Hand-over note, after the visit to a contract packer

The customer has 30 people and fills parts into pocketed trays, each job for a single customer of theirs. Jobs change often and bays get rearranged. They want a movable tray handling cell with a six-axis arm. It takes empty trays from stacks and sets out three side by side, which a packer then takes away by hand at the front. We expect to build 12 a year for firms like this.

**Given**
- Trays: 295 x 380 x 28 mm, 350 g, nesting at a pitch of 20 mm. Near each corner is a flat round seat of 22 mm.
- Supply at each bay: 230 V single phase, 16 A, with 3.6 kW for us; air at 5 bar.
- Dry hall, 10 to 35 °C.

**Wanted**
- At least 80 trays per filling. They are loaded by hand from the rear, no lower than 850 mm above the floor.
- The far edge of the three trays is at most 500 mm from the front of the cell.
- The arm carries 7 kg at a flange to ISO 9409-1-31.5-4-M5, as they will hang other tools on it later.
- The cell fits a bay 2.3 m wide and 2.0 m deep, under a duct at 2.1 m, with nothing swinging into the aisle.
- At most 700 kg with trays. Two people move it to another bay, where it must then stand firm.
- Guarding to ISO 10218-2. A stop or a power cut must not drop a held tray.

**Cost**
Parts and labour should stay under 65,000 euros, arm included, since the customer wants one supplier for everything.

**Our side**
We are a small machine builder with a good milling and turning shop. There is no money for moulds or dies at this volume, and two fitters build each cell.

# The design

**Getting the bottom tray within reach**

Eighty trays at a pitch of 20 mm would make one stack 1.6 m high, so I split them. Four stacks of 23 hold 92. The arm stands on a pedestal in the middle, with the stacks behind it and the three nests in front.

The farthest stack's centre is 670 mm to the side and 515 mm behind the arm's axis, 845 mm away. J2 sits 45 mm out from J1 and 1,160 mm above the floor. With links of 430 and 437 mm, the wrist centre reaches 867 mm from J2. A tray picked at deck height needs 804 mm. The lowest tray of a standing stack would need 935 mm, so fixed stacks fail and the trays must rise.

A lift for each stack doubles the motors, screws and rails, which works against the cost aim. I put two stacks on each lift, and accept that both must be emptied evenly. Each lift moves about 30 kg, of which 16 kg is trays, so it needs 295 N. A 400 W servo on a 16 x 10 ball screw gives 0.9 x 1.27 N m x 2π / 10 mm = 718 N. The stroke is 570 mm: 120 to bring up the first tray, 22 steps of 20, and 10 of overtravel.

The platforms ride on cranked forks of 12 mm steel. At the 32 mm neck, 107 N on a 220 mm lever gives about 12 N/mm². The neck lies in a notch of the magazine plate at the bottom and passes under the deck's front rail at the top.

Rods guide the stacks with up to 1.5 mm of play, but end at 884 mm or lower, while a tray is picked at 953 mm. The top trays therefore stand free. Small air cylinders push each top tray against a fence between the stacks, then let go before the pick.

**Three trays between the arm and a hand**

Nests fixed near the front suit the packer, but the arm would then lower trays about 25 mm behind the shut front panes. Nests fixed further in put the trays' far edge at nearly 590 mm. So the nests slide 150 mm: back for the arm, forward for the hand.

One air cylinder at the side would rack the slides with 245 N x 0.55 m = 135 N m. Two opposed ones, one pushing while the other pulls, leave 30 N m and give 451 N together. Sloped strips between the nests lead a tray in from 9 mm aside.

**Seven kilograms at full stretch**

The flange is then 947 mm from J2, so the load makes 65 N m. I estimate the links beyond J2 at 17.6 kg, centred 0.45 m out: another 78 N m. J2 gets a 750 W servo and a size 32 strain wave reducer at 120:1, rated 178 N m. The next size down is rated 87 N m and fails here, but suits J3, which needs about 54.

J5 is rated 16 N m, so a 7 kg load may have its centre about 145 mm beyond the flange. J1, J4 and J6 give 137, 23.5 and 5.4 N m.

J2, J3 and J5 are forks. Reducer and belt sit on one side; a hollow trunnion on the other lets the cables through. J1, J4 and J6 are cartridges with hollow shafts. The alternative, a hose pack outside the arm, would catch on rods and trays.

Six suction cups hold a tray: 6 x 133 mm² x 0.07 N/mm² = 56 N, against 3.4 N of weight. The brief names only the four corner seats, which give 37 N; the ribs drawn for the middle cups are to be checked on a real tray. A 15 mm cup on a 22 mm seat forgives 3.5 mm. With its gripper and a tray, the arm uses about half its payload.

**What twelve a year allows**

Without permanent moulds or dies, the hollow links are sand castings with cores, walls mostly of 6 mm and more, and 1.5° of draft, machined only at their seats. Milling them from solid would turn most of the metal into chips. Base and shoulder are cast iron. Upper arm, elbow and forearm are A356, since iron weighs 2.7 times as much and J2 would have to lift it. The wrist is small enough to mill from a block.

The covers are sintered nylon, which needs no mould. The two on each fork joint are mirror images, so the forearm's cable cover also has the plugged hole through which the belt gauge goes on the other side.

The frame is slotted 40 x 40 aluminium profile, sawn and drilled in jigs. A welded steel frame would be heavier, need a large welding jig, and offer no slots for later changes. Plates are laser-cut flat. Reducers, motors, controls, rails and cylinders are bought; the flanges and shaft ends of reducers and housed motors are made to order.

**Guards, stops and wires**

Hinged doors a metre wide would swing into the aisle, so front and rear have sliding polycarbonate panes, held by guard locks until the cell stands still. The lock pins stand 3 mm behind the panes; 25 K of warming takes up 1.1 mm of that. The lower front has fixed steel panels. The lower rear stays open behind a light curtain, so that main switch and air valve can be reached.

A stop vents the shuttle and the pushers and closes the brakes. The ejector is fed ahead of the dump valve and draws without current, so the tray stays held.

One 18 mm cable enters the arm's base. Inside, each motor has a single cable of 6 to 8 mm, and a 4 mm air hose runs through J6 to the gripper.

**Building it with two fitters**

They build one side frame, bolt on the cross rails, slide in controls, lift stands and pedestal from the open side, then close it. Magazines, lifts, deck and shuttle follow. The arm is built on the bench and set on two pins through the open front. Panes and lower panels go on last. In service, four screws bring out the back-up cell of the arm's encoders while the controller is on.

Six castors rated 200 kg each carry the cell to its bay. There, eight levelling feet under pedestal and lift stands are wound down and anchored, so most of the arm's forces go to the floor and not through the frame.

**Against the brief**

- Trays: met, 92.
- Loading height: met, 950 mm at the deck, 850 asked; the lift steps down after every few trays.
- Far edge of the trays: met, about 440 mm of 500 with the shuttle forward.
- Payload 7 kg: the joint torques suffice at full stretch, with the load's centre on the flange's axis and at most about 145 mm beyond it. J2 then needs 75 + 78 = 153 of its 178 N m. The stiffness of the castings is to be tested.
- Flange: met, four M5 on a 31.5 mm circle, with a 20 mm recess and a 5 mm pin.
- Bay: met, 2,080 mm wide of 2,300, under 1,800 deep of 2,000 with castors and stop buttons, and 1,900 high of 2,100.
- Mass: to be weighed. I estimate about 615 kg, and 33 kg more for a roof of 8 mm polycarbonate, named below; that leaves under a tenth, from which the air tank must come. Pushing it with two people is to be tested.
- Standing firm: not shown; the anchors' load at a hard stop has to be worked out.
- Supply: to be tested. The motors add up to about 3.0 kW at 3,000 rpm, which leaves 0.6 kW for losses and controls; if that is too little, the lifts must wait for the arm. The forces above take 5 bar of air; what filter and valves lose is to be worked out.
- Temperature: met for the panes; the closed control box is to be tested at 35 °C.
- Held tray: missed at a power cut. It is kept at a stop, and at a cut while the air lasts, to be proved on the first cell. Loss of air drops it. A power cut may stop the compressor too, so before release the ejector needs an air tank that can be vented, behind a non-return valve. A cut that outlasts the tank still drops the tray: even a 0.7 mm nozzle draws about 27 litres of free air a minute at 5 bar, and a 5 litre tank stores 25. The tank's size and place have to be worked out, and a catch that holds the tray once the air is gone; the model has neither tank, valve nor catch. How long the tank holds a tray is then to be measured.
- Guarding: missed at the roof; the rest is to be assessed. The cell is open above 1,900 mm, and only the controller's safe zone keeps the arm below the roof rails. A raised hand can get over that edge to the moving arm, so the roof must be closed before release, and the model has no panels there. They would lie within the arm's reach: with the arm stretched, the wrist strikes them once the upper arm stands about 53° above the horizontal, yet the middle nest needs 73°. A stop on J2 alone can't keep the arm off, so it has to be worked out how the roof bears a blow from the arm, or what else holds the arm below it.
- Cost: not costed; parts and hours must be added up before release. Paired stacks, sand castings, sintered covers, profile frame and flat plates serve it.

Two more points stay open. The output bearings of J1 and J4 stand 313 and 91 N m of tilt, so the controller must limit acceleration. At a power cut the brakes close without it, and the tilt from that has to be worked out. And the steel stop of J1 bends in a crash at full speed and is then replaced; a sum must still show that it stops the loaded arm.

design.py (build123d, millimetres) builds the pieces and their assembly, and ends with product, the parts list, where each made piece names the folder of its shop programs. Its other words: bodies: what moves as one, the first standing still; joins: how the copies of a body hold; joints: a tree, each at 0 in the pose drawn; stops: copies that meet at the end of a range; couples: gears, screws, belts and cables; cables: drawn only; order: each copy with the way it comes from, and how far; show: about six seconds of the product at work; yearly: how many are made in a year; spec: the ratings, loads, sizes and flows of such a product; drives: what moves each axis; tools: tool points with their payload. Part 1 of 7:

FILE: design.py
"""Tray handling cell: a six-axis arm, two tray lifts and a three-nest shuttle in a frame of slotted profile."""
import functools
import math
from collections import namedtuple
from contextlib import contextmanager

from build123d import *


# ======================================================================== standard sizes
PITCH = {2: 0.4, 3: 0.5, 4: 0.7, 5: 0.8, 6: 1.0, 8: 1.25, 10: 1.5, 16: 2.0}
CLEAR = {2: 2.4, 3: 3.4, 4: 4.5, 5: 5.5, 6: 6.6, 8: 9, 10: 11}
HEAD = {2: 3.8, 3: 5.5, 4: 7, 5: 8.5, 6: 10, 8: 13, 10: 16}  # ISO 4762
SINK = {3: 6.5, 4: 8, 5: 10, 6: 11, 8: 15}  # counterbores
KEY = {2: 1.5, 3: 2.5, 4: 3, 5: 4, 6: 5, 8: 6, 10: 8}
PARALLEL_KEYS = {8: (2, 6, 1.2, 1), 14: (5, 10, 3, 2.3)}  # DIN 6885 A, by shaft: width, length, depth in shaft and in hub
LEAD = 0.5  # lead-in chamfer of seats and spigots
SLIP, MILLED_SLIP, PRESS = 0.04, 0.2, 0.02  # taken off a spigot that is pushed into a bored and a milled seat; the interference of a pressed seat
BEARING_SLIP, FLOAT = 0.02, 0.5  # a floating bearing's inner ring slides on its journal, and so far to the shoulder

# ======================================================================== the arm: axes
ARM_AT = (0, -60, 815)  # middle of the base's mounting face
SEAM_H, J2_OUT, J2_UP = 183, 45, 162  # base face to shoulder, shoulder to J2
UPPER_L, J4_OFFSET, FORE_L, FLANGE_L = 430, 45, 435, 80
J4_SEAM = 84  # J3 to the forearm's rear face
WRIST_X = FORE_L - J4_SEAM
SWING, RISE, DIP = 36, 12, 13.6
J5_RANGE = 120

# ======================================================================== the arm: drives
Bearing = namedtuple("Bearing", "bore od width")
B6000, B6800, B6805, B6806, B6808, B6810, B6812 = (Bearing(*b) for b in ((10, 26, 8), (10, 19, 5), (25, 37, 7), (30, 42, 7), (40, 52, 7), (50, 65, 7), (60, 78, 10)))
# Strain wave sets, with the cup, ratio and torques of their catalogue size (J5 and J6: the short series), which their maker builds to order onto a crossed roller bearing, with flanges and shaft ends to fit the links
# Flange: od x thick, n screws m on pcd. Body, its reach to the output face; output, its thickness, screws and dowel; cup; through bore; input.
Gear = namedtuple("Gear", "size ratio od thick pcd n m body reach out out_thick out_pcd out_angles out_m pin cup bore hub rated peak grams")
EIGHT = range(0, 360, 45)
G1 = Gear(32, 100, 142, 12, 128, 8, 6, 113, 36, 92, 16, 70, EIGHT, 6, 4, 82, 30, 40, 137, 333, (670, 1000, 680, 100, 280))
G2 = Gear(32, 120, 106, 12, 98, 16, 4, 89, 42, 76, 16, 44, EIGHT, 8, 4, 82, 16, 14, 178, 459, (290, 320, 490, 120, 420, 90))
G3 = Gear(25, 100, 85, 9, 77, 8, 4, 68, 28, 56, 12, 38, EIGHT, 5, 4, 62, 12, 14, 87, 204, (170, 140, 190, 65, 170, 70))
G4 = Gear(20, 80, 92, 8, 82, 8, 4, 72, 28, 56, 12, 40, EIGHT, 4, 4, 51, 18, 25, 34, 74, (180, 340, 180, 40, 60))
G5 = Gear(17, 100, 62, 6, 56, 8, 3, 50, 15, 40, 8, 24, range(30, 360, 60), 3, 3, 44, 8, 8, 16, 37, (60, 44, 70, 28, 45, 15))
G6 = Gear(14, 80, 58, 6, 52, 6, 3, 46, 15, 38, 8, 29, (73, 107, 253, 287), 4, 3, 36, 6, 10, 5.4, 19, (47, 50, 60, 20, 25))
PILOT, OUT_PROUD = 2, 3  # the output enters its link so far, and stands so far out of the reducer
# Housed servo motors with brake and encoder, ordered with short shafts and tapped flanges:
# square frame, lengths of stator, brake and encoder, pilot, shaft, flange screws, side of the socket.
Servo = namedtuple("Servo", "watts frame stator brake encoder pilot shaft shaft_l pcd m socket torque grams")
S750 = Servo(750, 60, 96, 33, 25, 50, 14, 23, 70, 4, 1, 2.39, 2400)
S400 = Servo(400, 60, 67, 33, 25, 50, 14, 20, 70, 4, -1, 1.27, 1700)
S100 = Servo(100, 40, 48, 24, 18, 30, 8, 12.5, 46, 3, -1, 0.32, 620)
SHAFT_FLAT, SOCKET_H = 0.8, 3
# GT belts on two equal pulleys; their round teeth are drawn straight
Belt = namedtuple("Belt", "pitch teeth width centres slope land depth back flange set_screw")
BELT2 = Belt(5, 20, 12, 140, 238.4, 0.57, 2.1, 1.1, 1.5, (4, 6))
BELT3 = Belt(3, 30, 9, 195, 176.8, 0.38, 1.2, 0.8, 1.2, (4, 6))
BELT5 = Belt(3, 20, 6, 165, 180, 0.38, 1.2, 0.8, 0.8, (3, 4))
# Fork joints, measured from the middle plane: hub's face, prong's inner face, seat of reducer and trunnion, cover seat, motor's face, pulleys; last, the input shaft's bearings in output and cover.
Fork = namedtuple("Fork", "gear servo belt at hub gap seat face motor_y plate pulley_y web bearing flange flange_t bore ears tip_bearing cover_bearing")
J2 = Fork(G2, S750, BELT2, (J2_OUT, J2_UP), 52, 54, 62, 78, 73, 4, 80, 10, B6812, 90, 5, 46, ((42, -16), (42, 12), (-8, 42)), Bearing(8, 16, 5), Bearing(17, 26, 5))
J3 = Fork(G3, S400, BELT3, (UPPER_L, 0), 52, 54, 62, 76, 71, 4, 78.5, 8, B6810, 80, 5, 40, ((-41, -23), (41, -23), (41, 23), (-41, 23)), Bearing(6, 12, 4), Bearing(17, 26, 5))
J5 = Fork(G5, S100, BELT5, (WRIST_X, 0), 32, 34, 39, 47, 43, 3, 47, 4, B6806, 56, 3, 23, ((-29, -15), (29, -15), (29, 15), (-29, 15)), Bearing(4, 8, 3), Bearing(10, 15, 4))
TENSION = 1.5  # a motor plate's travel each way in its slots, and the room all round it
# An in-line joint's shaft runs in two equal ball bearings, one in the can's end wall and one in the floor of the reducer's cup; their shoulders hold it both ways.
# In-line joints: frameless stator (od, stack, length, air gap diameter), rotor bore, can, shaft bore, brake and encoder; the wave generator's interference;
# the circular spline's spigot, which centres the can; the shaft seal, and the room for its plate between reducer and winding.
Inline = namedtuple("Inline", "gear od stack length gap_d rotor_bore torque grams can can_flange bearing bore brake_d brake_l encoder_l m lead grip spigot spigot_l seal seal_room")
Seal = namedtuple("Seal", "bore od width")
J1 = Inline(G1, 85, 23, 34, 63, 51, 2.4, 620, 96, 6, B6808, 32, 92, 22, 12, 4, 6, 0.04, 90, 4, Seal(45, 52, 4), 4)
J4 = Inline(G4, 50, 14, 22, 35, 26, 0.42, 140, 58, 4, B6805, 19.5, 56, 16, 12, 3, 4, 0.03, 56, 3, Seal(28, 35, 4), 6)
J6 = Inline(G6, 38, 12, 20, 26, 18, 0.2, 75, 44, 3, B6800, 7, 32, 12, 8, 2, 4, 0.02, 41, 2.5, Seal(12, 18, 3), 3)
CAN_LIP, SEAL_WALL, CUP_BOSS, J1_PILOT = 1.5, 2, 3, 8
NOSE_SEAT, END_PLAY, BORE_LEAD = 2, 0.1, 0.3  # from the cup's back to the front bearing; the shaft's play between its shoulders; the chamfers of its bore
# Keyed and latched 12-pole connectors of the in-line motors, 600 V: the plug's section and length, how far it enters, the socket's length and screws, the hook's place before its mouth, and each contact's rating
Connector = namedtuple("Connector", "width height length enters socket_l ears latch amps")
LARGE_PLUG, SMALL_PLUG = Connector(34, 11.5, 26, 12, 23, ((-14, -23), (-14, 23)), (0.5, 3), 23), Connector(19, 7, 18, 9, 17, ((-13, -14.5), (-4, -14.5)), (5, 8), 5)
SOCKET_WALL, SOCKET_FOOT, PLUG_PLAY, LATCH = 1, 2, 0.1, (0.6, 4)  # the latch's hook: height and width
J1_SOCKET_R, J4_SOCKET_AT, J6_SOCKET_AT = 43, (27, 46), (261, 8)  # their mouths: behind the base's connector plate, the elbow's cover and the forearm's cable cover

# ======================================================================== the arm: links and covers
# An outline is a list of circles (x, y, radius), anticlockwise, joined by tangents; a negative radius is hollow.
WALL, DRAFT = 6, 1.5
COVER_WALL, COVER_LEAN, COVER_FLOOR, COVER_THREAD = 2.5, 0.3, 3.2, 8.5
GASKET, FOAM, COVER_STOP = 1.4, 2, 5.4  # the gap under a cover, the foam in it, and the collars that keep it
BASE_R, BAND_R, BAND_H, BASE_H = 94.5, 97, 9, SEAM_H - 2
FOOT, FOOT_H, FOOT_R, FOOT_BOLTS, FOOT_PINS, SPOT_H, SEAT_FROM = 196, 18, 16, 160, 88, 16, 70
BASE_PINS = [(40, FOOT_PINS), (-40, -FOOT_PINS)]
BOX_X, BOX_HALF, BOX_H = -140, 62, 140  # connector box
BOX_SCREWS = [(y, z) for y in (-55, 55) for z in (14, 70, 126)]
BOX_WINDOW = [(-36, 34, 12), (36, 34, 12), (36, 108, 12), (-36, 108, 12)]
BOX_PLATE_T, INLET_AT, INLET_D, INLET_FLATS, INLET_OUT, AIR_INLET_AT, AIR_INLET_D, ARM_CABLE = 4, (-12, 46), 40, 46, 22, (30, 44), 12, 18
BOARD_SIZE, BOARD_HOLES, BOARD_Z, BOARD_SPACER, BOARD_PLUG = (76, 36), (66, 27), 97, 10, (0, 6, 8.6)
CELL_HOLDER_HOLES, CELL_HOLDER_HOLE = ((23.25, -14), (-23.25, -2)), 2.65  # of the holder for an AA cell
HATCH, HATCH_T, HATCH_SCREWS = (100, 50), 4, [(x, z) for x in (-44.5, 44.5) for z in (-12, 12)]  # over the back-up cell
J1_STOP_X, J1_STOP_Z, J1_STOP_T, J1_STOP_FOOT, J1_STOP_HORN, J1_STOP_SCREWS = -122, 139.5, 20, (108, 16), (16, 53), (-42, -24, 24, 42)
J1_OUT_Z, SHOULDER_FLOOR = -8, 3  # the output face and the seats of its screws, from the seam
SPOT_FACE, J1_SPOT_D, J4_SPOT_D = 2, 16, 48  # cut so deep into the cast skin, under each output screw of J1 and under all those of J4
J4_THROAT, TUBE_FLANGE = 28, {J1: 38, J4: 32}  # the forearm's rear bore passes the cutter for that seat; the cable tubes' flanges
RIM_R, RIM_H, SKIRT_H, SKIRT_R, SKIRT_X = 110, 11, 50, 88, -20
LUG = [(100, -9, 3), (117, -5, 4), (117, 5, 4), (100, 9, 3)]
EYE_AT, EYE_D, EYE_HOLE = (-5, 206), 22, 10
SHOULDER_SIDE = [(-66, 4, 6), (57, 4, 6), (103, 75, -40), (J2_OUT, J2_UP, 61), (110, 25, 182)]
SHOULDER_COVER = [(-65, 18.5, 7), (55.5, 18.5, 7), (103, 75, -40.5), (J2_OUT, J2_UP, 60.5), (110, 25, 181.5)]
SHOULDER_SCOOP = (66, 28, 86, 110)  # x, z, depth and radius of the hollow in the cover's front corner
SHOULDER_CROWN = [(5, RIM_R, 0, 110), (40, 109.5, 0, 120), (90, 107, 5, 180), (160, 102.5, 30, 420), (235, 98, 40, 620)]  # station, height, middle, radius
SHOULDER_SCREWS = [(J2_OUT + 56.5 * math.cos(math.radians(a)), J2_UP + 56.5 * math.sin(math.radians(a))) for a in (132, 50, -20)] + [(56.5, 68), (56.5, 18), (-66, 32), (-42, 116)]
SHOULDER_DOTS = [(-12, 82), (10, 82)]
SHOULDER_WELL = [(-56, -44, 10), (36, -44, 10), (36, 44, 10), (-56, 44, 10)]
SHOULDER_WINDOW = [(-49, 24, 9), (34, 25, 10), (34, 70, 10), (-49, 66, 9)]
SADDLE = [(58, SKIRT_H), (58, 53), (10, 77), (-53, 77), (-87, 53), (-87, SKIRT_H)]
SADDLE_GAP, SADDLE_FOAM, SADDLE_CHEEK = 2, 3, -60  # beside the prongs
SADDLE_SCREWS = [(x, y) for x in (52, -80) for y in (-26, 26)]
UPPER_SIDE = [(0, 0, 57), (215, -342, -300), (UPPER_L, 0, 58.5), (215, -1232, 1300)]
UPPER_HALF, UPPER_WIDE, UPPER_FLARE, UPPER_ROOT, UPPER_CROWN = 50, 74.8, (125, 215), 292, 2
UPPER_COVER = [(224, 13, 51.5), (UPPER_L, 0, 55.5)]
UPPER_PAD = [*UPPER_COVER, UPPER_COVER[0], (180, 0, 8)]  # the nose gives the cover's seat its draft
UPPER_CROWN_ROWS = [(165, 85, 13, 260), (215, 95.5, 13, 260), (270, 98, 10, 260), (430, 97.5, 0, 260), (495, 94, 0, 260)]
UPPER_SCREWS = [(235, 58), (235, -33.5), (425, 49.8), (425, -49.2), (479.5, 0)]
UPPER_DOTS = [(277, 46), (275, 2)]
UPPER_TAB = (90, 102, 14, 46, 65.5)  # on top, beside the shoulder: along, across and height
UPPER_WINDOW = [(196, 0, 10), (268, -10, 10), (268, 32, 10), (196, 26, 10)]
UPPER_POCKET = [(310, -18, 12), (362, -22, 12), (362, 30, 12), (310, 34, 12)]
ELBOW_HALF, ELBOW_REAR, ELBOW_FRONT = 51, -66, J4_SEAM - 2
ELBOW_TOP = [(ELBOW_HALF - 13, 79, 13), (0, 31, 70), (13 - ELBOW_HALF, 79, 13)]
ELBOW_SECTION = [(13 - ELBOW_HALF, -70, 13), (ELBOW_HALF - 13, -70, 13), *ELBOW_TOP]
ELBOW_SIDE = [(0, 0, 53), (54, -29, 24), (110, 60, 16), (110, 130, 16), (-100, 130, 16), (-100, 48, 16)]
ELBOW_BELLY = [(-53, 8), (-36, 1.5), (0, 0), (36, 1.5), (53, 8)]  # across, drawn in by
ELBOW_RIM = [(13 - ELBOW_HALF, 12, 13), (ELBOW_HALF - 13, 12, 13), *ELBOW_TOP]
ELBOW_WINDOW = [(-24, 17, 12), (24, 17, 12), (24, 74, 12), (-24, 74, 12)]
ELBOW_SCREWS = [(y, z) for y in (-44, 44) for z in (16, 78)]
ELBOW_DOME = [(0, 1), (16, 0.96), (32, 0.83), (42, 0.62), (46, 0.4)]  # height, size
ELBOW_BOSS = (64, 20, 22)
ELBOW_SEAMS, SEAM_GROOVE, ELBOW_PAD = (46, 69), (2.4, 0.8), (49, 57, 102, 16)  # the pad on top: from, to, height and half width
FORE_ROWS = [(0, 51, 53, 31, 13, 70), (97, 51, 53, 31, 13, 70), (112, 46, 50.5, 42, 6, 180), (400, 46, 50.5, 42, 6, 180)]  # x, half width, half height, corner height and radius, crown radius
FORE_SIDE = [(-30, -45, 15), (150, -45, 15), (WRIST_X, 0, 43), (150, 45, 15), (-30, 45, 15)]
FORE_ROOT, FORE_WEB, FORE_ROOM_END, FORE_PLUG = 273, 10, 256, 50
FORE_COVER = [(125, -30, 12), (WRIST_X, 0, 42), (125, 30, 12)]
FORE_CROWN = [(105, 56, 0, 300), (150, 59.5, 0, 300), (260, 60.5, 0, 300), (350, 60.5, 0, 300), (400, 58, 0, 300)]
FORE_BULGE = [(130, -24, 8), (264, -25, 7), (238, -14, 20), (198, -2, 26), (130, 24, 8)]
FORE_BULGE_CROWN = [(115, 60, 0, 200), (160, 68, 0, 200), (215, 68.5, 0, 200), (280, 63, 0, 200)]
FORE_SCREWS = [(119, 0), (204, 37), (204, -37), (276, 37), (276, -37), (351, 37), (351, -37), (388, 0)]
FORE_DOTS, FORE_DISH, DISH_SEAT, GAUGE_PLUG = [(246, 23), (270, 22)], (300, -4, 26), 59, (12, 8, 3)  # the plug in the dish opens a hole for the belt gauge
FORE_WINDOW = [(150, -16, 8), (230, -16, 8), (230, 22, 8), (150, 22, 8)]
PORTS = [(132, -3), (138, -15), (149, -3), (155, -15), (166, -3), (172, -15), (184, -8)]
PORT_FACE, SOCKET_X, SOCKET_PLATE, SOCKET_SCREWS, SOCKET_D = 49.5, 216, 40, 31, 18
WRIST_R, GROOVE_R, GROOVE_HALF, GROOVE_RUN = 43, 29, 14, (23, 25)  # the run-out is that of a side cutter
NOSE_D, NOSE_X, CAP_X, CAP_END, CAP_PCD = 90, 50, 62, 71, 75
WRIST_SIDE = [(0, 0, WRIST_R), (NOSE_X - 8.5, -39.5, -8.5), (NOSE_X + 3, -50, 3), (NOSE_X + 3, 50, 3), (NOSE_X - 8.5, 39.5, -8.5)]
TOOL_D, TOOL_T, TOOL_PCD, TOOL_RECESS, TOOL_PIN = 40, 8, 31.5, (20, 6), 5  # ISO 9409-1-31.5-4-M5
TOOL_SPIGOT, TOOL_SINK = (16, 2), (7.4, 4.4)  # into the output of J6, and for the heads of its screws

# ======================================================================== gripper and trays
ADAPTER_D, ADAPTER_T, ADAPTER_PILOT, STANDOFF_D, STANDOFF_L, STANDOFF_PCD, STANDOFF_THREAD = 100, 10, 4, 10, 96, 86, 12
GRIP_SIZE, GRIP_T = (268, 362), 10
CORNER_CUPS, MIDDLE_CUPS = [(x, y) for x in (-118, 118) for y in (-168, 168)], [(0, -96), (0, 96)]
CUPS = CORNER_CUPS + MIDDLE_CUPS
CUP_D, CUP_H, STEM_UP, STEM_THREAD, CUP_PORT = 15, 7, 24, 10, 10
GROMMET, SLEEVE = (12, 9, 10), (5, 4.2)  # hole, bore and length; the hose's steel tube, outside and bore
DISTRIBUTOR, DISTRIBUTOR_SCREWS, SWIVEL_D = (56, 22, 18), ((-22, 0), (22, 0)), 10
TRAY, TRAY_PITCH, TRAY_STEP, TRAY_CORNER, STACK = (295, 380, 28), 20, 6, 12, 23
TRAY_COLUMNS, TRAY_ROWS, TRAY_ROW_PITCH, POCKET_DEPTH = (-102, -35, 35, 102), 6, 48, 10
TRAY_LEAD, TRAY_SEAT_D, TRAY_SEAT_DEEP = 1.5, 22, 2  # the chamfers of the skirt's lower edges; the flat seats on which the cups seal
TRAY_SLOTS, TRAY_NOTCHES, TRAY_BOSS, TRAY_THUMBS = (-77, -26, 26, 77), (-90, 0, 90), (14, 6), (-160, -80, 0, 80, 160)  # along each end; the bosses' foot and tip; along each side

# ======================================================================== frame
P, SLOT, LIP, SLOT_DEPTH, SLOT_WIDE, CORE = 40, 8.2, 4.5, 12.2, 20, 6.8  # profile 40 x 40, slot 8
WIDTH, DEPTH, HEIGHT, CASTOR_H = 2080, 1680, 1800, 100
SPAN, POST_X, POST_Y = WIDTH - 2 * P, (WIDTH - P) / 2, (DEPTH - P) / 2
SILL_Z, FLOOR_Z, TABLE_Z, DECK_RAIL_Z, ROOF_Z = CASTOR_H + P / 2, 254, 880, 920, CASTOR_H + HEIGHT - P / 2  # the rails' middles
MID_Y, TABLE_Y = 220, -225
BASE_RAILS, CABINET_RAILS, FLOOR_RAILS, CASTOR_RAIL = (-170, 50), (-720, -330), (300, 540), -560
DOOR_POST_X, RUNWAY_X = 350, 550
HAMMER_NUT = (19, 7.8, 5, 2.5, 2.2)
END_THREAD, ACCESS_D, PANEL_IN, PANEL_T = 25, 7, 11, 8
TWIST_KEY = (3, 8, 6.5)  # an anti-twist key's plate, and how far its lugs enter the rail and lie in its slots
SIDE_BUTTONS, BUTTON_D, BUTTON_L = {"Side stop button": (-700, 800, 40, 15.5), "Reset button": (-620, 790, 29, 8)}, 22, 40  # y, z, and the head's diameter and height
DOOR_T, DOOR_GAP, DOOR_EDGE, DOOR_LIP, DOOR_BEND = 1.5, 10, 1015, 10.5, 1.5
CLEAT_ANGLE, CLEAT_L = 55, 13  # a door's lower lip
DOOR_STUD, DOOR_STUD_X, DOOR_STUD_DOWN, DOOR_BRACKET = (6, 12), 250, 26, (28, 36, 4)  # two weld studs inside each door, so far under the front rail; their brackets' width, height and wall
CASTOR_X, WHEEL_D, WHEEL_W, TRAIL = (-548, 512), 75, 30, 30
SIDE_CASTOR_X = 965  # the four castors that carry the side frames
TRACK_W, TRACK_H, GROOVE_W, GROOVE_DEEP, GROOVE_AT, TRACK_SCREWS, TRACK_STOP = 30, 21, 8.8, 12, 9, (-800, -270, 270, 800), 20
END_PLATE_T, END_PLATE_SCREWS = 4, ((0, 5.5), (0, 15))  # closes each end of the rear tracks, behind the rubber stops
PANE_T, PANE_W, PANE_PLAY = 8, 1010, 2
TRACK_RIB, PANE_GROOVE, PANE_GROOVES_AT = (2.5, 2), (6, 3), (12.5, 10)  # a rib of each track runs in a groove of the pane, so far from its bottom and top edge
LOCK, LOCK_STROKE, LOCK_PIN, LOCK_SCREW_X = (100, 28, 50), 10, 6, 40
LOCK_GAP, LOCK_LEAD = 3, 1.5  # between a shut pane and its pin, of which 25 K of heat takes 1.1; the pin's chamfer
LOCK_PINS = [(side * (PANE_W - SPAN / 2 + LOCK_PIN / 2 + LOCK_GAP), -side * GROOVE_AT) for side in (-1, 1)]
PANE_HOLE, MAGNET_X, MAGNET_UP = 8, 950, 7  # for the pull's bosses and the switch's magnet, which runs in the track
PULL, PULL_CUP, PULL_SCREWS, PULL_X, PULL_Z = (60, 116), (38, 84), 100, 928, (1382, 1392)
GUSSET, GUSSET_W, GUSSET_T, GUSSET_HOLE = 44, 36, 5, 30

# ======================================================================== deck, magazines and lifts
DECK_T, DECK_Y, OPENING_W, OPENING_Y = 10, (MID_Y - P / 2, DEPTH / 2), 660, (245, 662)
DECK_Z = DECK_RAIL_Z + P / 2 + DECK_T
MAGAZINE_X, STACK_X, STACK_Y, STACK_Z = 510, 160, 455, 393
SENSOR, SENSOR_X, SENSOR_Y = (27, 42, 18), (-250, -70, 70, 250), (222, 688)
PUSHER_Y, PUSHER_GAP, PUSHER_STROKE, PUSHER_BODY, PUSHER_AT, PAD, PAD_HUB = 280, 10, 15, (28, 34, 26), 352, (26, 9), (12, 3)
PUSHER_PLATE, PUSHER_SLOTS, PUSHER_SLOT_X = (64, 46, 6), 28, 384
FITTING, FITTING_HOLE, ELBOW_FITTING = (5, 4, 9, 16), 12, (12, 6.5, 17)  # push-in fittings: thread and its length, body and its length; the room round one; an elbow's height, and its outlet's height and reach
PUSHER_PORT, DECK_SLOT = 8, 26  # behind the cylinder's middle, underneath; the slot in the deck lets the pusher be set 8 each way
FENCE, FENCE_LEAD, FENCE_SCREWS = (24, DECK_Y[0], 300, 18), 3.5, ((0, 211), (0, 234))  # width, front, rear and height
STOP_BAR, STOP_SCREWS = (690, 50, 10), (-280, 280)
PLATE_T, SUB_PLATE, SPACER_BAR, MAGAZINE_PLATE, MAGAZINE_SCREW_X = 10, (438, 270, 578), (40, 240, 666), (393, 232, 700), 383  # half width or width, front, rear
FRONT_ROD, FRONT_RODS, ROD_THREAD = (25, 546), [(x, 251) for x in (-212, -92, 92, 212)], 18
GUIDE_ROD, REAR_RODS, SIDE_RODS = (20, 580), [(-150, 656.5), (150, 656.5)], [(x, y) for x in (-319, 319) for y in (345, 545)]
MIDDLE_ROD_Y, MIDDLE_ROD_TIP = 440, (6, 20)  # keeps the two stacks from leaning together; its cone
HOLDER, HOLDER_SCREWS = (-15, 35, 27, 32), ((20, -17), (20, 17))  # inward, outward, half length, height
PICK_HEIGHT, OVERTRAVEL = 120, 10  # the rise that brings a full stack's top tray between pusher and fence; beyond that for the last tray, up to the stop bar
LIFT_STROKE = PICK_HEIGHT + (STACK - 1) * TRAY_PITCH + OVERTRAVEL
LIFT_W, LIFT_Y, LIFT_FLOOR, LIFT_WALL, LIFT_DEEP, LIFT_Z = 85, 105, 8, 4, 65, (250, 1000)
LIFT_PORTS, LIFT_HOLES, LIFT_HOLE_X, LIFT_PIN_HOLES = [(-36, 117), (36, 117)], range(375, 976, 100), 25, (955, 970)
RAIL_Z, RAIL_HOLES, RAIL_W, RAIL_H, BLOCK_H, BLOCK_Z, BLOCK_HOLES = (255, 995), range(265, 986, 60), 20, 17.5, 30, (301, 381), (53, 40)  # profile rail 20
RAIL_SCREWS = RAIL_HOLES[::2]
SCREW_Y, SCREW_D, SCREW_LEAD, NUT_D, NUT_PCD = 164.5, 16, 10, 28, 38
NUT_BLOCK, CARRIAGE_T, CARRIAGE_ARM, FORK_T, FORK_NECK, FORK_SCREWS = (70, 43, 311, 371), 12, (175, 250, 320), 12, 32, (261, 309)
CARRIAGE_ARCH, FORK_NOTCH = (45, 266), (20, 312)  # half width and top, over the spindle's support; width and end, in the magazine plate
HEAD_BEVEL, HEAD_FLUTE = 3, (14, 10, 45)  # the head block's front and rear edges; the flutes in its flanks: diameter, depth, and how far back
HEAD_BLOCK, FOOT_BLOCK, SUPPORT_D, SUPPORT_PCD, COUPLING_D = (77, 20), (91, 50), 36, 48, 30
PLATFORM_SCREWS, LIFT_LIMIT = (330, 580), 1400  # the drives are set to a thrust that the stop bar's rail bears
PLATFORM_LEAD = 4  # leads a stack's skirt on
HOME_SWITCH, HOME_Z, HOME_SCREWS = (12, 148, 183, 16), 280, (154, 164)  # thickness, front, rear and height: it sees the carriage at the bottom
LIMIT_GAP, LIMIT_THREAD = 1, 10  # the limit switch in the body's top is so far over the nut block at the stop bar, and trips 7 before it
STAND, STAND_Z, STAND_FOOT, STAND_RIB, STAND_SCREWS = (95, 20), 838, (170, -190, 250, 20), (15, 790, -110), (375, 675)
STAND_NOTCH, STAND_FEET = 80, ((-62, 225), (62, 225))  # the foot reaches past the motor, toward the stacks' weight
COLUMN, COLUMN_WALL, PEDESTAL_T, PEDESTAL_FOOT, PEDESTAL_SCREWS, FEET = 150, 6, 20, (460, 440), (300, 220), (400, 380)
FOOT_STEM, PEDESTAL_EARTH = 16, (-110, -190)

# ======================================================================== nest shuttle
NEST_PITCH, NEST_Y, NEST_Z, NEST_T, NEST_PLATE, SHUTTLE_STROKE = 340, -592, 908, 6, (530, -795, -345), 150
NEST_SENSOR_PITCH, NEST_SENSOR_L = 1, 30
DIVIDER, DIVIDER_Y, DIVIDER_CAP, DIVIDER_X = (42, 16, 3), (-783, -366), 38, (-510, -170, 170)
DIVIDER_SCREWS = (DIVIDER_Y[0] + DIVIDER_CAP / 2, DIVIDER_Y[1] - DIVIDER_CAP / 2)
STRIP_SCREWS, STRIP_H, NEST_LEAD = (-680, -470), 22, 30  # the slopes that lead a tray in lean so many degrees
SIDE_STOP, SIDE_STOP_Y = 10, (-740, -410)  # the third nest's right wall, under the cylinder's flank
BACK_BAR, FRONT_BAR, BAR_SCREWS, BACK_STOP, BACK_STOP_SCREWS = (980, 20, 20), (980, 12, 12, 3), (-400, 0, 400), (20, 296), 200
SLIDE, SLIDE_Y, SLIDE_SCREWS = (30, 60, 34), (-768, -427), (14, 24)
CYLINDER_L, CYLINDER_CAP, CYLINDER_D, CYLINDER_SCREWS, ROD_D = 420, (36, 26), 29, 26, 10
CYLINDER_NOSE = {-1: (-553, -555), 1: (514, -772)}
CYLINDER_BORE, PISTON_L, BORE_FROM, ROD_GUIDE, ROD_JOINT_D = 25, 14, 100, 70, 25  # stop tubes leave the piston the shuttle's stroke; the left cylinder has a long nose, and its rod a floating joint
BORE_TO = BORE_FROM + PISTON_L + SHUTTLE_STROKE
CYLINDER_PORTS = (BORE_FROM + 4, BORE_TO - 4)  # M5: on the left cylinder's outer flank, and under the right one
END_SWITCH, END_SWITCH_X = (8, 30, 8), -16  # beside the left barrel, at each end of the piston's travel
CYLINDER_Z, LUG_Y, LUG_H = NEST_Z + CYLINDER_CAP[0] / 2, (-795, -783), 35
LUG_REACH, LUG_END, LUG_PINS, LUG_FOOT, LUG_FOOT_SCREWS = 39, 15, ((-11, 0), (11, 0)), (534, 570, -797, -735), (-770, -746)

# ======================================================================== cabinet
CABINET_FLOOR, CABINET_SCREWS = (1500, 430, 4), (-700, 700)
UNITS = {"Arm controller": ((370, 330, 190), (-540, -525)), "Valve manifold": ((80, 130, 60), (400, -525)), "Dump valve": ((60, 110, 130), (500, -525)), "Ejector": ((30, 100, 70), (600, -525))}  # size and place
CASE, CASE_WALL, CASE_BACK, CASE_FEET, CASE_CORNER = (600, 500, 250), 1.5, -390, (520, 160), 16  # the control box: width, height and depth
MOUNT, MOUNT_UP, MOUNT_OFF, MOUNT_SCREWS, MOUNT_EARTH, LID_EARTH = (550, 370, 3), 300, 15, (520, 340), (-262, -110), (-250, 150)  # its mounting plate
ENTRY, ENTRY_UP, ENTRY_PITCH = (567, 16), 46, 11  # its cable entry strip
DRIVE, DRIVES_X = (55, 150, 170), {"left drive": 170, "right drive": 238}
SUPPLIES = {"Mains inlet": ((70, 110, 110), -135), "Air regulator": ((50, 60, 140), 135)}  # on the rear sill, where a hand reaches them: size and x
FLOOR_EARTH, FRAME_EARTH, EARTH_BARREL, STUD, STUD_AT = (700, -400), (-850, CABINET_RAILS[1]), (-9, 12), (0.8, 8), (-60, 250)
RING_LUG, FRAME_LUG = (4, 9, 1), (6, 16, 4)  # screw, width and thickness; the frame's bridges a slot
DOOR_SWITCH_X, CURTAIN, CURTAIN_Z, CURTAIN_SCREWS = -80, (30, 46), (105, 895), (180, 860)
STATION, STATION_Z, STATION_SCREWS = (38, 40, 110), 1120, (-66, 66)  # on the back of each rear post: outside the panes, and above the curtain's field
DIN_X, DIN_L, END_BRACKET = -68, 400, (10, 44, 21)
MODULES = {"Earth terminals": (30, 56, 44), "Circuit breaker": (36, 84, 72), "Contactor": (45, 80, 90), "Power supply": (60, 124, 116), "Fuse module": (18, 80, 90),
           "Safety relay": (45, 100, 114), "PLC": (140, 100, 76)}
LEADS = {"Earth terminals": [4] * 7, "Circuit breaker": [7, 5], "Contactor": [7], "Safety relay": [5] + [4] * 16, "PLC": [5, 5, 4] + [3] * 13, "left drive": [7, 5, 3, 3], "right drive": [7, 5, 3, 3]}  # the cables that leave the box

# ======================================================================== modelling helpers
UP = (Align.CENTER, Align.CENTER, Align.MIN)
CUT, KEEP = Mode.SUBTRACT, Mode.INTERSECT
HERE, OVER = Location(), Rot(180, 0, 0)
SIDES = (-1, 1)


def polar(radius, degrees):
    return radius * math.cos(math.radians(degrees)), radius * math.sin(math.radians(degrees))


def outline(circles, plane=Plane.XY, inset=0.0):
    """The face inside the tangents round the circles, drawn in by inset."""
    normals = [math.degrees(math.atan2(b[1] - a[1], b[0] - a[0]) - math.acos((a[2] - b[2]) / math.dist(a[:2], b[:2]))) for a, b in zip(circles, [*circles[1:], circles[0]])]
    on = lambda c, angle: Vector(c[:2]) + Vector(polar(c[2] - inset, angle))
    edges = []
    for k, circle in enumerate(circles):
        start, end = normals[k - 1], normals[k]
        sweep = (end - start) % 360 if circle[2] > 0 else -((start - end) % 360)
        edges.append(Edge.make_three_point_arc(on(circle, start), on(circle, start + sweep / 2), on(circle, end)))
        edges.append(Edge.make_line(on(circle, end), on(circles[(k + 1) % len(circles)], end)))
    return plane * Face(Wire(edges))


def rounded(x0, x1, y0, y1, r):
    return [(x0 + r, y0 + r, r), (x1 - r, y0 + r, r), (x1 - r, y1 - r, r), (x0 + r, y1 - r, r)]


def mirrored(half):
    """A whole outline from its half on the -y side."""
    return [*half, *[(x, -y, r) for x, y, r in half[::-1]]]


def across(y):
    """The plane at y, in which an outline is given as x, z."""
    return Plane.XZ.offset(-y)


def prism(circles, y0, y1, inset=0.0):
    return Solid.extrude(outline(circles, across(y0), inset), (0, y1 - y0, 0))


def lofted(faces, ruled=True):
    return Solid.make_loft([f.outer_wire() for f in faces], ruled)


def drafted(circles, half, inset=0.0, sign=1):
    """An outline standing across z = 0, drawn in toward both ends by the casting's draft."""
    lean = sign * half * math.tan(math.radians(DRAFT))
    return lofted([outline(circles, Plane.XY.offset(z), inset + lean * bool(z)) for z in (-half, 0, half)])


def turned(profile):
    """The solid of a profile of (radius, z) about z."""
    return Solid.revolve(Face(Wire.make_polygon([(r, 0, z) for r, z in profile])), 360, Axis.Z)


def tube(outer, inner, z0, z1):
    return turned([(inner / 2, z0), (outer / 2, z0), (outer / 2, z1), (inner / 2, z1)])


def box(x0, x1, y0, y1, z0, z1):
    return Solid.make_box(abs(x1 - x0), abs(y1 - y0), abs(z1 - z0), Plane((min(x0, x1), min(y0, y1), min(z0, z1))))


def facing(at, way, x=None):
    """A place at a point, with its z along way."""
    return Plane(at, x or ((0, 1, 0) if abs(way[0]) > 0.9 else (1, 0, 0)), way).location


def flank(side, y, x=0.0, z=0.0):
    """A place on a link's side, looking outward."""
    return facing((x, side * y, z), (0, side, 0))


def spots(place, points, z=0.0):
    return [place * Pos(x, y, z) for x, y in points]


def bolt_circle(place, pcd, angles, z=0.0):
    return spots(place, [polar(pcd / 2, a) for a in angles], z)


def grid(dx, dy):
    return [(x * dx / 2, y * dy / 2) for x in SIDES for y in SIDES]


def repeat(solid, places, mode=Mode.ADD):
    with Locations(*places):
        add(solid, mode=mode)


def drill(places, d, depth, lead=0.0, above=0.0):
    """Flat-bottomed holes down from each place, with a lead-in, and cleared so far above it."""
    mouth = [(d / 2, -lead), (d / 2 + lead, 0)] if lead else []
    repeat(turned([(0, -depth), (d / 2, -depth), *mouth, *([(d / 2 + lead, above)] if above or not lead else []), (0, above)]), places, CUT)


def tap(places, m, depth, through=False, point=140):
    """Tapped holes; a blind one has its core hole four pitches deeper."""
    core, end = (m - PITCH[m]) / 2, depth + 4 * PITCH[m]
    tip = [(0, -depth)] if through else [(0, -end - core / math.tan(math.radians(point / 2))), (core, -end), (core, -depth)]
    repeat(turned([*tip, (m / 2, -depth), (m / 2, 0), (0, 0)]), places, CUT)


def counterbore(places, m, depth, sunk):
    repeat(turned([(0, -depth), (CLEAR[m] / 2, -depth), (CLEAR[m] / 2, -sunk), (SINK[m] / 2, -sunk), (SINK[m] / 2, 0), (0, 0)]), places, CUT)


def countersink(places, m, depth):
    rim = 1.12 * m  # ISO 10642
    repeat(turned([(0, -depth), (CLEAR[m] / 2, -depth), (CLEAR[m] / 2, CLEAR[m] / 2 - rim), (rim, 0), (0, 0)]), places, CUT)


def way_of(place, local=(0, 0, 1)):
    return [round(v, 6) for v in (place * Pos(*local)).position - place.position]


def point_of(place, local=(0, 0, 0)):
    return [round(v, 3) for v in (place * Pos(*local)).position]


def threads(places, m, depth, male=False, pitch=None):
    """The entries of product for threads that run down from each place."""
    return [{"male": male, "d": m, "pitch": pitch or PITCH[m], "from": point_of(p), "to": point_of(p, (0, 0, -depth))} for p in places]


# ======================================================================== standard parts
def hexagon(across_flats, z0, z1):
    return Solid.extrude(Face(Wire.make_polygon([(*polar(across_flats / math.sqrt(3), a), z0) for a in range(0, 360, 60)])), (0, 0, z1 - z0))


def make_cap_screw(m, length):  # ISO 4762
    with BuildPart() as screw:
        add(turned([(0, -length), (0.38 * m, -length), (m / 2, 0.12 * m - length), (m / 2, 0), (HEAD[m] / 2, 0), (HEAD[m] / 2, 0.9 * m), (HEAD[m] / 2 - 0.1 * m, m), (0, m)]))
        add(hexagon(KEY[m], 0.45 * m, m), mode=CUT)
    return screw.part


def make_button_screw(m, length):  # ISO 7380
    r, h = {3: 2.85, 4: 3.8, 5: 4.75, 6: 5.25, 8: 7}[m], 0.55 * m
    with BuildPart() as screw:
        add(turned([(0, -length), (0.42 * m, -length), (m / 2, 0.08 * m - length), (m / 2, 0), (r, 0), (r, 0.15 * h), (0.85 * r, 0.5 * h), (0.5 * r, h), (0, h)]))
        add(hexagon(0.62 * m, 0.4 * h, h), mode=CUT)
    return screw.part


def make_sunk_screw(m, length):  # ISO 10642
    with BuildPart() as screw:
        add(turned([(0, -length), (0.4 * m, -length), (m / 2, 0.1 * m - length), (m / 2, -0.62 * m), (1.12 * m, 0), (0, 0)]))
        add(hexagon(0.62 * m, -0.44 * m, 0), mode=CUT)
    return screw.part


def make_set_screw(m, length):  # ISO 4026
    with BuildPart() as screw:
        add(turned([(0, -length), (0.38 * m, -length), (m / 2, 0.12 * m - length), (m / 2, 0), (0, 0)]))
        add(hexagon(m / 2, -m / 2, 0), mode=CUT)
    return screw.part


def make_dowel(d, length):  # ISO 2338
    with BuildPart() as pin:
        Cylinder(d / 2, length, align=UP)
        chamfer(pin.edges().filter_by(GeomType.CIRCLE), 0.08 * d)
    return pin.part


def make_parallel_key(shaft):
    """Lies along x on the floor of its keyway."""
    width, length, *_ = PARALLEL_KEYS[shaft]
    with BuildPart() as key:
        with BuildSketch():
            SlotOverall(length, width)
        extrude(amount=width)
    return key.part


def make_shaft_seal(s):
    """Its sprung lip looks toward z = 0, where the grease is; lip and rubber jacket are drawn into what they press on."""
    r, outer = s.bore / 2, s.od / 2 + 0.1
    with BuildPart() as seal:
        add(turned([(r - 0.15, 1), (r + 0.7, 0.3), (r + 1.3, 0.3), (r + 1.3, s.width - 1), (outer - 1, s.width - 1), (outer - 1, 0), (outer, 0), (outer, s.width - 0.3), (outer - 0.3, s.width), (r + 0.6, s.width)]))
    return seal.part


def ball_track(b, play=0.0):
    """The row of balls, which keeps the inner ring in the outer."""
    r, middle = (b.bore + 0.32 * (b.od - b.bore)) / 2 + play, b.width / 2
    return turned([(r - 0.6, middle), (r + 0.6, middle - 1.2), (r + 0.6, middle + 1.2)])


def make_bearing_inner(b):
    with BuildPart() as ring:
        add(tube(b.bore + 0.32 * (b.od - b.bore), b.bore, 0, b.width))
        add(ball_track(b), mode=CUT)
    return ring.part


def make_bearing_outer(b):
    with BuildPart() as ring:
        add(tube(b.od, b.bore + 0.32 * (b.od - b.bore) + 0.2, 0.3, b.width - 0.3))
        add(tube(b.od, b.od - 0.32 * (b.od - b.bore), 0, b.width))
        add(ball_track(b, 0.1))
    return ring.part


# ======================================================================== reducers, motors and belts
# A reducer's origin is on its flange, on the output's side; the output looks toward -z.
def flange_holes(g, place=HERE, z=0.0):
    return bolt_circle(place, g.pcd, [(k + 0.5) * 360 / g.n for k in range(g.n)], z)


def output_holes(g, place=HERE, z=0.0):
    """Looking out of the output face, so far beyond it."""
    return bolt_circle(place * OVER, g.out_pcd, g.out_angles, g.reach + z)


def pin_hole(g, place, z=0.0):
    """The dowel that clocks a link on its output, between two screws."""
    return bolt_circle(place, g.out_pcd, [180 + (g.out_angles[0] + g.out_angles[1]) / 2 * (g.out_angles[0] == 0)], z)


def raceway(g):
    """Height and half width of the crossed rollers."""
    return (g.out_thick + OUT_PROUD) / 2 - g.reach, min(0.3 * (g.out_thick - OUT_PROUD), 3)


def make_circular_spline(g):
    with BuildPart() as spline:
        add(tube(g.od - SLIP, g.cup + 0.6, 0, g.thick))
        chamfer(spline.edges().filter_by(GeomType.CIRCLE).sort_by(SortBy.RADIUS)[-2:], 0.3)
        drill(flange_holes(g, z=g.thick), CLEAR[g.m], g.thick)
    return spline.part


def make_spigot_spline(j):
    """The circular spline of an in-line joint, whose toothed ring enters the motor can."""
    g, r = j.gear, (j.spigot - SLIP) / 2
    with BuildPart() as spline:
        add(make_circular_spline(g))
        add(turned([(r, g.thick - j.spigot_l), (g.od, g.thick - j.spigot_l), (g.od, g.thick), (r - 0.3, g.thick), (r, g.thick - 0.3)]), mode=CUT)
    return spline.part


def make_roller_outer(g):
    """The crossed roller bearing's outer ring with its rollers and lip seal."""
    (z, v), r, end, top, body = raceway(g), g.out / 2 + 0.2, OUT_PROUD - g.reach, g.out_thick - g.reach + (0.3 if g.cup < g.out else -0.5), (g.body - SLIP) / 2
    with BuildPart() as ring:
        add(turned([(r, end), (body - LEAD, end), (body, end + LEAD), (body, 0), (g.cup / 2 + 0.8, 0), (g.cup / 2 + 0.8, top), (r, top), (r, z + v - 0.2), (r - v + 0.2, z), (r, z - v + 0.2)]))
    return ring.part


def make_roller_inner(g, spigot=None):
    """The crossed roller bearing's inner ring, which is the output; that of J6 has a recess for the tool flange's spigot."""
    (z, v), r = raceway(g), (g.out - SLIP) / 2
    with BuildPart() as ring:
        add(turned([(g.bore / 2, -g.reach), (r - LEAD, -g.reach), (r, LEAD - g.reach), (r, z - v), (r - v, z), (r, z + v), (r, g.out_thick - g.reach), (g.bore / 2, g.out_thick - g.reach)]))
        drill(output_holes(g), g.out_m, g.out_thick - 1)
        drill(pin_hole(g, OVER, g.reach), g.pin, 2 * g.pin)
        if spigot:
            drill([OVER * Pos(0, 0, g.reach)], spigot[0], spigot[1] + LEAD, 0.3)
    return ring.part


def make_flexspline(g):
    floor = g.out_thick - g.reach
    with BuildPart() as cup:
        add(turned([(g.bore / 2, floor), (g.cup / 2, floor), (g.cup / 2, g.thick - 0.6), (g.cup / 2 - 0.8, g.thick - 0.6), (g.cup / 2 - 0.8, floor + 1), (g.cup / 3, floor + 1), (g.cup / 3, floor + CUP_BOSS), (g.bore / 2, floor + CUP_BOSS)]))
    return cup.part


def nose_seat(g):
    """Where the front bearing of an in-line joint begins."""
    return g.out_thick - g.reach + NOSE_SEAT


def make_seated_flexspline(j):
    """The boss of an in-line joint's cup carries the shaft's front bearing, with a shoulder for its outer ring."""
    g, b, seat = j.gear, j.bearing, nose_seat(j.gear)
    with BuildPart() as cup:
        add(make_flexspline(g))
        add(tube(b.od + 6, g.bore, seat - NOSE_SEAT, seat + b.width))
        drill([Pos(0, 0, seat + b.width)], b.od, b.width + END_PLAY, LEAD)
        drill([Pos(0, 0, seat)], b.od - 3, LEAD)
    return cup.part


def make_wave_generator(j):
    """Its hub fills the room between the shaft's shoulder and the front bearing's inner ring."""
    g, b = j.gear, j.bearing
    with BuildPart() as cam:
        add(tube(g.cup - 2, g.hub, 1, g.thick - 1))
        add(tube(b.bore + 0.32 * (b.od - b.bore), g.hub, nose_seat(g) + b.width, 1))
    return cam.part


def pulley_length(belt):
    return belt.width + 0.6 + 2 * belt.flange


def pulley_turn(j):
    """A pulley's set screw stands in a groove, square to the belt."""
    return Rot(0, 0, 90 + 180 / j.belt.teeth)


def flat_cut(j, z0, z1):
    return Rot(0, 0, -j.belt.slope) * pulley_turn(j) * box(j.servo.shaft / 2 - SHAFT_FLAT, 20, -20, 20, z0, z1)


def key_place(j):
    """In a pulley, opposite its set screw."""
    return pulley_turn(j) * facing((PARALLEL_KEYS[j.servo.shaft][2] - j.servo.shaft / 2, 0, pulley_length(j.belt) / 2), (-1, 0, 0), (0, 0, 1))


def keyway(j, shoulder):
    return Pos(0, 0, shoulder) * Rot(0, 0, -j.belt.slope) * key_place(j) * make_parallel_key(j.servo.shaft)


def input_seats(j):
    """Where the input shaft's bearings begin, in the output and in the cover."""
    return j.gear.out_thick - j.gear.reach - j.tip_bearing.width, j.pulley_y - j.seat - 0.6 - j.cover_bearing.width

def make_input_generator(j):
    """The wave generator between the two journals of its input shaft, with a keyway and a flat for the pulley."""
    g, start, (tip, cover) = j.gear, j.pulley_y - j.seat, input_seats(j)
    with BuildPart() as cam:
        add(tube(g.cup - 2, 0, 1, g.thick - 1))
        add(tube(j.cover_bearing.od + 7, 0, cover - 0.5, start), mode=CUT)
        add(tube(j.tip_bearing.bore - SLIP, 0, tip, 1))
        add(tube(j.cover_bearing.bore - SLIP, 0, 1, start))
        add(tube(g.hub, 0, start, start + pulley_length(j.belt)))
        add([flat_cut(j, start + 1, start + 40), keyway(j, start)], mode=CUT)
    return cam.part


def make_input_cover(j):
    b, seat = j.cover_bearing, input_seats(j)[1]
    with BuildPart() as cover:
        add(tube(j.gear.body, b.od, j.gear.thick, seat + b.width))
        add(tube(b.od + 6, b.od, seat, seat + b.width))
    return cover.part


def make_input_bearing(b):
    """A sealed ball bearing, which comes fitted in its reducer; its rings are drawn in one"""
    with BuildPart() as bearing:
        add(tube(b.od, b.bore, 0, b.width))
    return bearing.part


def servo_holes(s, place=HERE, z=0.0):
    return bolt_circle(place, s.pcd, range(45, 360, 90), z)


def servo_corners(s, x=0.0, y=0.0):
    half = s.frame / 2
    return rounded(x - half, x + half, y - half, y + half, s.frame / 12)


def servo_barrel(s, z0, z1):
    half, corner = s.frame / 2, 0.36 * s.frame
    corners = [(half, -corner), (half, corner), (corner, half), (-corner, half), (-half, corner), (-half, -corner), (-corner, -half), (corner, -half)]
    return Solid.extrude(Face(Wire.make_polygon([(x, y, z0) for x, y in corners])), (0, 0, z1 - z0))


def make_servo_stator(s):
    with BuildPart() as stator:
        extrude(outline(servo_corners(s)), amount=2 * s.m, dir=(0, 0, -1))
        add(servo_barrel(s, -s.stator, 0))
        add(tube(s.pilot - SLIP, 0, 0, 2.5))
        add(tube(0.56 * s.frame, 0, 8 - s.stator, -10), mode=CUT)
        drill([Pos(0, 0, 2.5)], s.shaft + 3.1, s.stator + 2.5)
        drill(servo_holes(s), s.m, 2 * s.m)
    return stator.part


def make_servo_rotor(j):
    """Shaft, magnets, brake disc and code wheel; the pulley sits against the shaft's shoulder."""
    s, shoulder = j.servo, j.pulley_y - j.motor_y
    brake, wheel = -s.stator - s.brake / 2, -s.stator - s.brake - s.encoder / 2
    with BuildPart() as rotor:
        add(tube(s.shaft + 3, 0, wheel, shoulder))
        add(tube(s.shaft, 0, shoulder, s.shaft_l))
        add(tube(0.56 * s.frame - 1, 0, 8.2 - s.stator, -10.2))
        add(tube(0.7 * s.frame, 0, brake - 2, brake + 2))
        add(tube(0.6 * s.frame, 0, wheel - 1, wheel))
        add([flat_cut(j, shoulder + 1, s.shaft_l), keyway(j, shoulder)], mode=CUT)
    return rotor.part


def make_servo_brake(s):
    middle = -s.stator - s.brake / 2
    with BuildPart() as brake:
        add(servo_barrel(s, -s.stator - s.brake, -s.stator))
        add(tube(0.7 * s.frame + 2, 0, middle - 2.3, middle + 2.3), mode=CUT)
        drill([Pos(0, 0, -s.stator)], s.shaft + 4, s.brake)
    return brake.part


def servo_socket(s):
    """One keyed socket takes power, brake and encoder."""
    return facing((s.socket * (0.43 * s.frame + SOCKET_H), 0, -s.stator - s.brake - s.encoder / 2), (s.socket, 0, 0))


def make_servo_encoder(s):
    top = -s.stator - s.brake
    with BuildPart() as cap:
        add(tube(0.86 * s.frame, 0, top - s.encoder, top))
        chamfer(cap.edges().sort_by(Axis.Z)[0], 2)
        drill([Pos(0, 0, top)], 0.6 * s.frame + 2, s.encoder / 2 + 2)
        add(servo_socket(s) * (tube(0.22 * s.frame, 0, -SOCKET_H - 1.5, 0) - box(-1, 1, 0.09 * s.frame, 9, -2, 0)))
    return cap.part


def pitch_radius(belt):
    return belt.teeth * belt.pitch / (2 * math.pi)


def set_screw_place(j):
    return pulley_turn(j) * facing((j.servo.shaft / 2 - SHAFT_FLAT + j.belt.set_screw[1], 0, pulley_length(j.belt) / 2), (1, 0, 0))


def hub_keyway(shaft, z0, z1):
    """On the -x side of a bore."""
    width, *_, deep = PARALLEL_KEYS[shaft]
    return box(-shaft / 2 - deep, 0, -width / 2, width / 2, z0, z1)


def make_pulley(j, flanged):
    """The motor's pulley guides the belt between two flanges; the reducer's has none, so that the belt slides on."""
    belt, shaft = j.belt, j.servo.shaft
    tip, length = pitch_radius(belt) - belt.land, pulley_length(belt)
    groove = [(-0.4, tip), (-0.22, tip - belt.depth), (0.22, tip - belt.depth), (0.4, tip)]
    with BuildPart() as pulley:
        with BuildSketch(Plane.XY.offset(belt.flange)):
            Polygon(*[polar(r, 90 + (k + 0.5 + u) * 360 / belt.teeth) for k in range(belt.teeth) for u, r in groove], align=None)
        extrude(amount=length - 2 * belt.flange)
        for z in (0, length - belt.flange):
            add(tube(2 * tip + 4 if flanged else 2 * (tip - belt.depth) - 1, 0, z, z + belt.flange))
        drill([Pos(0, 0, length)], shaft, length)
        add(pulley_turn(j) * hub_keyway(shaft, 0, length), mode=CUT)
        drill([pulley_turn(j) * facing((tip + 0.1, 0, length / 2), (1, 0, 0))], belt.set_screw[0], tip)
    return pulley.part


def make_belt(belt):
    """From a pulley at the origin to one along x."""
    r, run, half = pitch_radius(belt), belt.centres, belt.teeth * belt.pitch / 2

    def on(s, h):  # the point s along the pitch line, h outside it
        side, s = divmod(s, run + half)
        x, y = (s, r + h) if s < run else (run + (r + h) * math.sin((s - run) / r), (r + h) * math.cos((s - run) / r))
        return (run - x, -y) if side else (x, y)

    tooth = [(-0.36, 0.03), (-0.16, 0.1 - belt.depth), (0.16, 0.1 - belt.depth), (0.36, 0.03)]
    with BuildPart() as loop:
        with BuildSketch(Plane.XY.offset(belt.flange + 0.3)):
            SlotCenterPoint((run / 2, 0), (run, 0), 2 * (r + belt.back))
            Polygon(*[on((k + 0.5 + u) * belt.pitch, h - belt.land) for k in range(round(2 * (run + half) / belt.pitch)) for u, h in tooth][::-1], align=None, mode=CUT)
        extrude(amount=belt.width)
    return loop.part


# An in-line joint's pieces stand in its reducer's coordinates.
Stack = namedtuple("Stack", "stator core_start core_end wall brake encoder end")


def stack_of(j):
    """Where the pieces of a motor cartridge begin along its axis."""
    stator = j.gear.thick + j.seal_room
    wall = stator + j.length + 1
    brake = wall + j.bearing.width + CAN_LIP
    overhang = (j.length - j.stack) / 2
    return Stack(stator, stator + overhang, stator + overhang + j.stack, wall, brake, brake + j.brake_l, brake + j.brake_l + j.encoder_l)


def tail_circle(j):
    return j.brake_d - 2.5 * j.m


def tail_screws(j, z, place=HERE):
    return bolt_circle(place, tail_circle(j), (60, 180, 300), z)


def lead_hole(j, z):
    return [Pos(tail_circle(j) / 2 - j.lead / 6, 0, z)]


def make_frameless_stator(j):
    z = stack_of(j)
    with BuildPart() as stator:
        add(tube(j.od - SLIP, j.gap_d, z.core_start, z.core_end))
        add(tube(j.od - 4, j.gap_d + 1, z.stator, z.stator + j.length))
    return stator.part


def make_frameless_rotor(j):
    z = stack_of(j)
    with BuildPart() as rotor:
        add(tube(j.gap_d - 1.2, j.rotor_bore, z.core_start, z.core_end))
    return rotor.part


def make_brake_body(j):
    z = stack_of(j)
    with BuildPart() as brake:
        add(tube(j.brake_d, j.bearing.bore + 4, z.brake, z.encoder))
        add(tube(tail_circle(j) - j.lead * 1.5 - 1.5, 0, z.brake + 2.7, z.brake + 5.3), mode=CUT)
        drill(tail_screws(j, z.encoder), CLEAR[j.m], j.brake_l)
        drill(lead_hole(j, z.encoder), j.lead + 0.5, j.brake_l)
    return brake.part


def make_brake_disc(j):
    z = stack_of(j)
    with BuildPart() as disc:
        add(tube(j.bearing.bore + 3, j.bearing.bore - 1, z.brake + 0.5, z.encoder - 0.5))
        add(tube(tail_circle(j) - j.lead * 1.5 - 2.5, j.bearing.bore - 1, z.brake + 3, z.brake + 5))
    return disc.part


def lead_outlet(j):
    """The gland on the encoder's back, in which the leads of winding, brake and encoder become one cable; that of J6 looks sideways, at the trunnion."""
    hole = lead_hole(j, stack_of(j).end)[0]
    return hole * (facing((-1, -1.5 * j.lead, j.lead / 2 + 2), (0, -1, 0)) if j is J6 else Pos(0, 0, j.lead))


def socket_ears(c, place=HERE, z=0.0):
    return spots(place, c.ears, z)


J1_SOCKET = Pos(J1_SOCKET_R, 0, stack_of(J1).end)


def make_encoder_reader(j):
    """That of J1 carries the motor's socket over the hole for the leads; the others have a gland."""
    z, half = stack_of(j), j.lead / 2 + 2
    with BuildPart() as reader:
        add(tube(j.brake_d, j.bearing.bore + 1, z.encoder, z.end))
        add(tube(j.bearing.bore + 10, 0, z.encoder, z.end - 2), mode=CUT)
        drill(tail_screws(j, z.end), CLEAR[j.m], j.encoder_l)
        drill(lead_hole(j, z.end), j.lead + 0.5, j.encoder_l)
        if j is J1:
            drill(socket_ears(LARGE_PLUG, J1_SOCKET), 3, 8)
        else:
            add(lead_outlet(j) * (box(-half, half, -half, half, -(3 if j is J6 else 1) * j.lead, 0) - tube(j.lead + 2.2, 0, -j.lead, 0)))
    return reader.part


def plug_body(c, x0, x1, play=0.0):
    """Along x, at the height at which it lies in its socket; one corner is cut off as its key."""
    y, low, high = c.width / 2 + play, SOCKET_WALL + PLUG_PLAY - play, SOCKET_WALL + PLUG_PLAY + c.height + play
    return Solid.extrude(Face(Wire.make_polygon([(x0, u, z) for u, z in ((-y, low), (y, low), (y, high), (2 - y, high), (-y, high - 2))])), (x1 - x0, 0, 0))


def plug_height(c):
    return SOCKET_WALL + PLUG_PLAY + c.height / 2
